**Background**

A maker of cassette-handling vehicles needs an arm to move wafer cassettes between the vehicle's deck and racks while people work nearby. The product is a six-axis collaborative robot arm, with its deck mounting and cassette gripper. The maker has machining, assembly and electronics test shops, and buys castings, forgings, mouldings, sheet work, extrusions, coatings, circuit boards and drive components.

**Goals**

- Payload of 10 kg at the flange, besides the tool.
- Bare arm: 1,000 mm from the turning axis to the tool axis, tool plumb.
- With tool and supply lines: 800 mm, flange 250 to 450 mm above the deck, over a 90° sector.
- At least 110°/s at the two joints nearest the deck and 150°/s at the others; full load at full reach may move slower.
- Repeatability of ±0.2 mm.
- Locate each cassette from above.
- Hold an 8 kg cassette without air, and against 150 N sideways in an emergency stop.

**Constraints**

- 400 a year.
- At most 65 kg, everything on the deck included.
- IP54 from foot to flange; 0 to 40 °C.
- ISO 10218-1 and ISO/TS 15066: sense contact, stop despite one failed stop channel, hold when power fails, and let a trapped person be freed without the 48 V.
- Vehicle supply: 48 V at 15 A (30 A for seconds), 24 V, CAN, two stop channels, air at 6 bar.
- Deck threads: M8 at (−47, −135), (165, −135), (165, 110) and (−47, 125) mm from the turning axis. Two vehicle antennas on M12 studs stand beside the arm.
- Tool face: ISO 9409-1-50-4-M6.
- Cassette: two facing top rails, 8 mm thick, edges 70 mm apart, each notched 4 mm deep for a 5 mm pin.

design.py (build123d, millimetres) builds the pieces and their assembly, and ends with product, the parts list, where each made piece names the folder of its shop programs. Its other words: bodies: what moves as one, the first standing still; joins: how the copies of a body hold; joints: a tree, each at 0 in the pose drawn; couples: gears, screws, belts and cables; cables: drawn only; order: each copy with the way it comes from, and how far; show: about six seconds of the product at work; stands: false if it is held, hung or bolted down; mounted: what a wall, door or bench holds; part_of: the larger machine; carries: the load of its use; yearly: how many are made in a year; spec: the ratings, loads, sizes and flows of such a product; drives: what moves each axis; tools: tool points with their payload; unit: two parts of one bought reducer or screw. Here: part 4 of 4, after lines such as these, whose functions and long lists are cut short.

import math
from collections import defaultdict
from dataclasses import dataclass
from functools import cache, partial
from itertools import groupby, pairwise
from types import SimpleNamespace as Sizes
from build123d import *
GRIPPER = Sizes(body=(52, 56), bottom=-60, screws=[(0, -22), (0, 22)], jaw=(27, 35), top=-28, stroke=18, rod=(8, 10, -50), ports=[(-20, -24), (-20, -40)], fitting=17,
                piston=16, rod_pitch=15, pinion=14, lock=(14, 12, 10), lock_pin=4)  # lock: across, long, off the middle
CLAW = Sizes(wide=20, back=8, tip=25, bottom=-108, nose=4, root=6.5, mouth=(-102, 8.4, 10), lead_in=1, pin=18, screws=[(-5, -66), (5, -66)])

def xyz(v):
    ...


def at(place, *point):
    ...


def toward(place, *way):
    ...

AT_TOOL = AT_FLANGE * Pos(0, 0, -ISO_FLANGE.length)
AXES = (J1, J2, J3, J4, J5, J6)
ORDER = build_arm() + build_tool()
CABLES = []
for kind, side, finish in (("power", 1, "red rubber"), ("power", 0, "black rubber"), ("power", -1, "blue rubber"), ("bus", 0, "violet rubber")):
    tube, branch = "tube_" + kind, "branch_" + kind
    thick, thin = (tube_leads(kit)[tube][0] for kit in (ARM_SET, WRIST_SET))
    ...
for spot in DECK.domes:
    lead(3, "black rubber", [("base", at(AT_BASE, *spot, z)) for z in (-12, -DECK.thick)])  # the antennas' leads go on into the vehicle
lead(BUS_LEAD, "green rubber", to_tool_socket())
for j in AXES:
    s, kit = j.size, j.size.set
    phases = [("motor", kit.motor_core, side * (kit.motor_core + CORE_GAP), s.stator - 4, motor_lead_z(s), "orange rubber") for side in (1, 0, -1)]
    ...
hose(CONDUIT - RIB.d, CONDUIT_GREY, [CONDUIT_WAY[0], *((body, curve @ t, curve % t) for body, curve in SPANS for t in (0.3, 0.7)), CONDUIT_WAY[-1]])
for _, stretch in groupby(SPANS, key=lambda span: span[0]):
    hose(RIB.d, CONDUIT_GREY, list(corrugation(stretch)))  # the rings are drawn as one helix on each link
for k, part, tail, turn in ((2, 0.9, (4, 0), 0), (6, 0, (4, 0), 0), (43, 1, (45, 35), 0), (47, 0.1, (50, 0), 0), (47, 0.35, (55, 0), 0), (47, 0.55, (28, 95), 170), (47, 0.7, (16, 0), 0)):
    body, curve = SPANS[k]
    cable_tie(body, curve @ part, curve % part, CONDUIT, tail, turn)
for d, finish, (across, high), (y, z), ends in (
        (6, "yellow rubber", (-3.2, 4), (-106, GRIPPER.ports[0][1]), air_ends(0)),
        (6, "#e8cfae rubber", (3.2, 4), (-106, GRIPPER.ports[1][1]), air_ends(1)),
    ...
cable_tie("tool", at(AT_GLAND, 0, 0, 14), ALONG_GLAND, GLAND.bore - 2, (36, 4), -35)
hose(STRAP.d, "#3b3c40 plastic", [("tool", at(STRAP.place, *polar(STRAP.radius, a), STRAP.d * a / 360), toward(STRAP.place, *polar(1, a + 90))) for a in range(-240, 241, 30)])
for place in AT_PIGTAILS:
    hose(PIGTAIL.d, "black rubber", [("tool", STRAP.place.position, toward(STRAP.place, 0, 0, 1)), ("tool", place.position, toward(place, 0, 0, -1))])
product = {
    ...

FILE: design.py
    # Drive supply: 48 V, 15 A and 30 A for seconds, from the controller's fuse and two contactors to the base socket, then by the red and the black core from board to board.
    # The controller plans moves within that power, and its chopper burns what braking returns above 56 V. The thinner cores to the wrist start at the 10 A fuse in the elbow.
    # Each board measures the rail; above 60 V it shorts its motor's windings and drops its brake, and its clamp diode takes the spike.
    # Logic supply: 24 V, fused at 4 A, by the blue core; it stays on in a stop. Each drive board makes 5 V, 0.25 A of it for the encoders, and 3.3 V for processor and torque board.
    # Motors: each on its own board's three-phase bridge, by three orange cores. Rated and peak, rms: 23 and 53 A (J1, J2), 15 and 39 A (J3), 5 and 13 A (wrist).
    # Brakes: 24 V, 0.42, 0.33 and 0.25 A from the board's brake output, by the thin black pair. A brake opens only with both stop channels live and on its processor's order.
    # To free a person without the 48 V, the pendant has the processor short the motor's windings and open the brake in pulses, under a speed limit.
    # Encoders: the encoder board's two chips read the motor's ring and the output's ring; it plugs straight into the drive board.
    # Torque: four half bridges, by white leads of three cores, to the torque board's two converters, and by the grey lead of four to the drive board.
    # Bus and stop: the violet cable carries CAN and two 24 V stop channels, and ends in the terminator on J6's board. The stop button is at the controller:
    # either channel alone takes the gate drivers' supply and the brakes' current away, and opens one contactor.
    # What twists in a cable tube is loose, fine-stranded FEP wire without jacket or braid; the cores of one signal lead are drawn as one cable
    # Tool socket: 24 V, 0.5 A, ground and RS-485 from J6's board, by the green lead.
    # Tool: 24 V, 0.5 A for camera, light and distance sensor, and two air tubes from the vehicle's 5/2 valve, through the conduit.
    "cables": CABLES,
    "order": ORDER,
    "show": [
        {"move": {"J1": 35, "J2": 20, "J3": 12, "J4": -8, "J6": 15}, "seconds": 1.4},
        {"move": {"J2": 32, "J3": 8, "J4": -24}, "seconds": 0.7},
        {"move": {"front jaw": GRIPPER.stroke}, "seconds": 0.3},
        {"move": {"J2": 10, "J3": 14, "J4": 4, "J5": 15}, "seconds": 0.9},
        {"move": {"J1": -10, "J2": 24, "J3": -6, "J4": -30, "J5": 0, "J6": -15}, "seconds": 1.5},
        {"move": {"front jaw": 0}, "seconds": 0.3},
        {"move": {j.name: 0 for j in AXES}, "seconds": 1.2}],
    "stands": False,
    "mounted": ["Deck plate-1"],
    "part_of": "cassette-handling vehicle",
    "carries": [{"on": ["Tool flange-1"], "newtons": 98}],
    "spec": {"grams": 47000 + 6500,  # the arm, and an estimate for deck plate, clamps and tool
             "ip": 54,  # the arm from foot to flange
             "volts": 48, "mates": [["Tool flange-1", "PCD 50"]],
             "loads": [{"on": "Claw-1", "newtons": 150, "way": xyz(toward(AT_TOOL, -1, 0, 0)), "at": xyz(at(AT_TOOL, CLAW.tip - CLAW.mouth[2], 0, CLAW.mouth[0] + CLAW.mouth[1] / 2))}]},
}
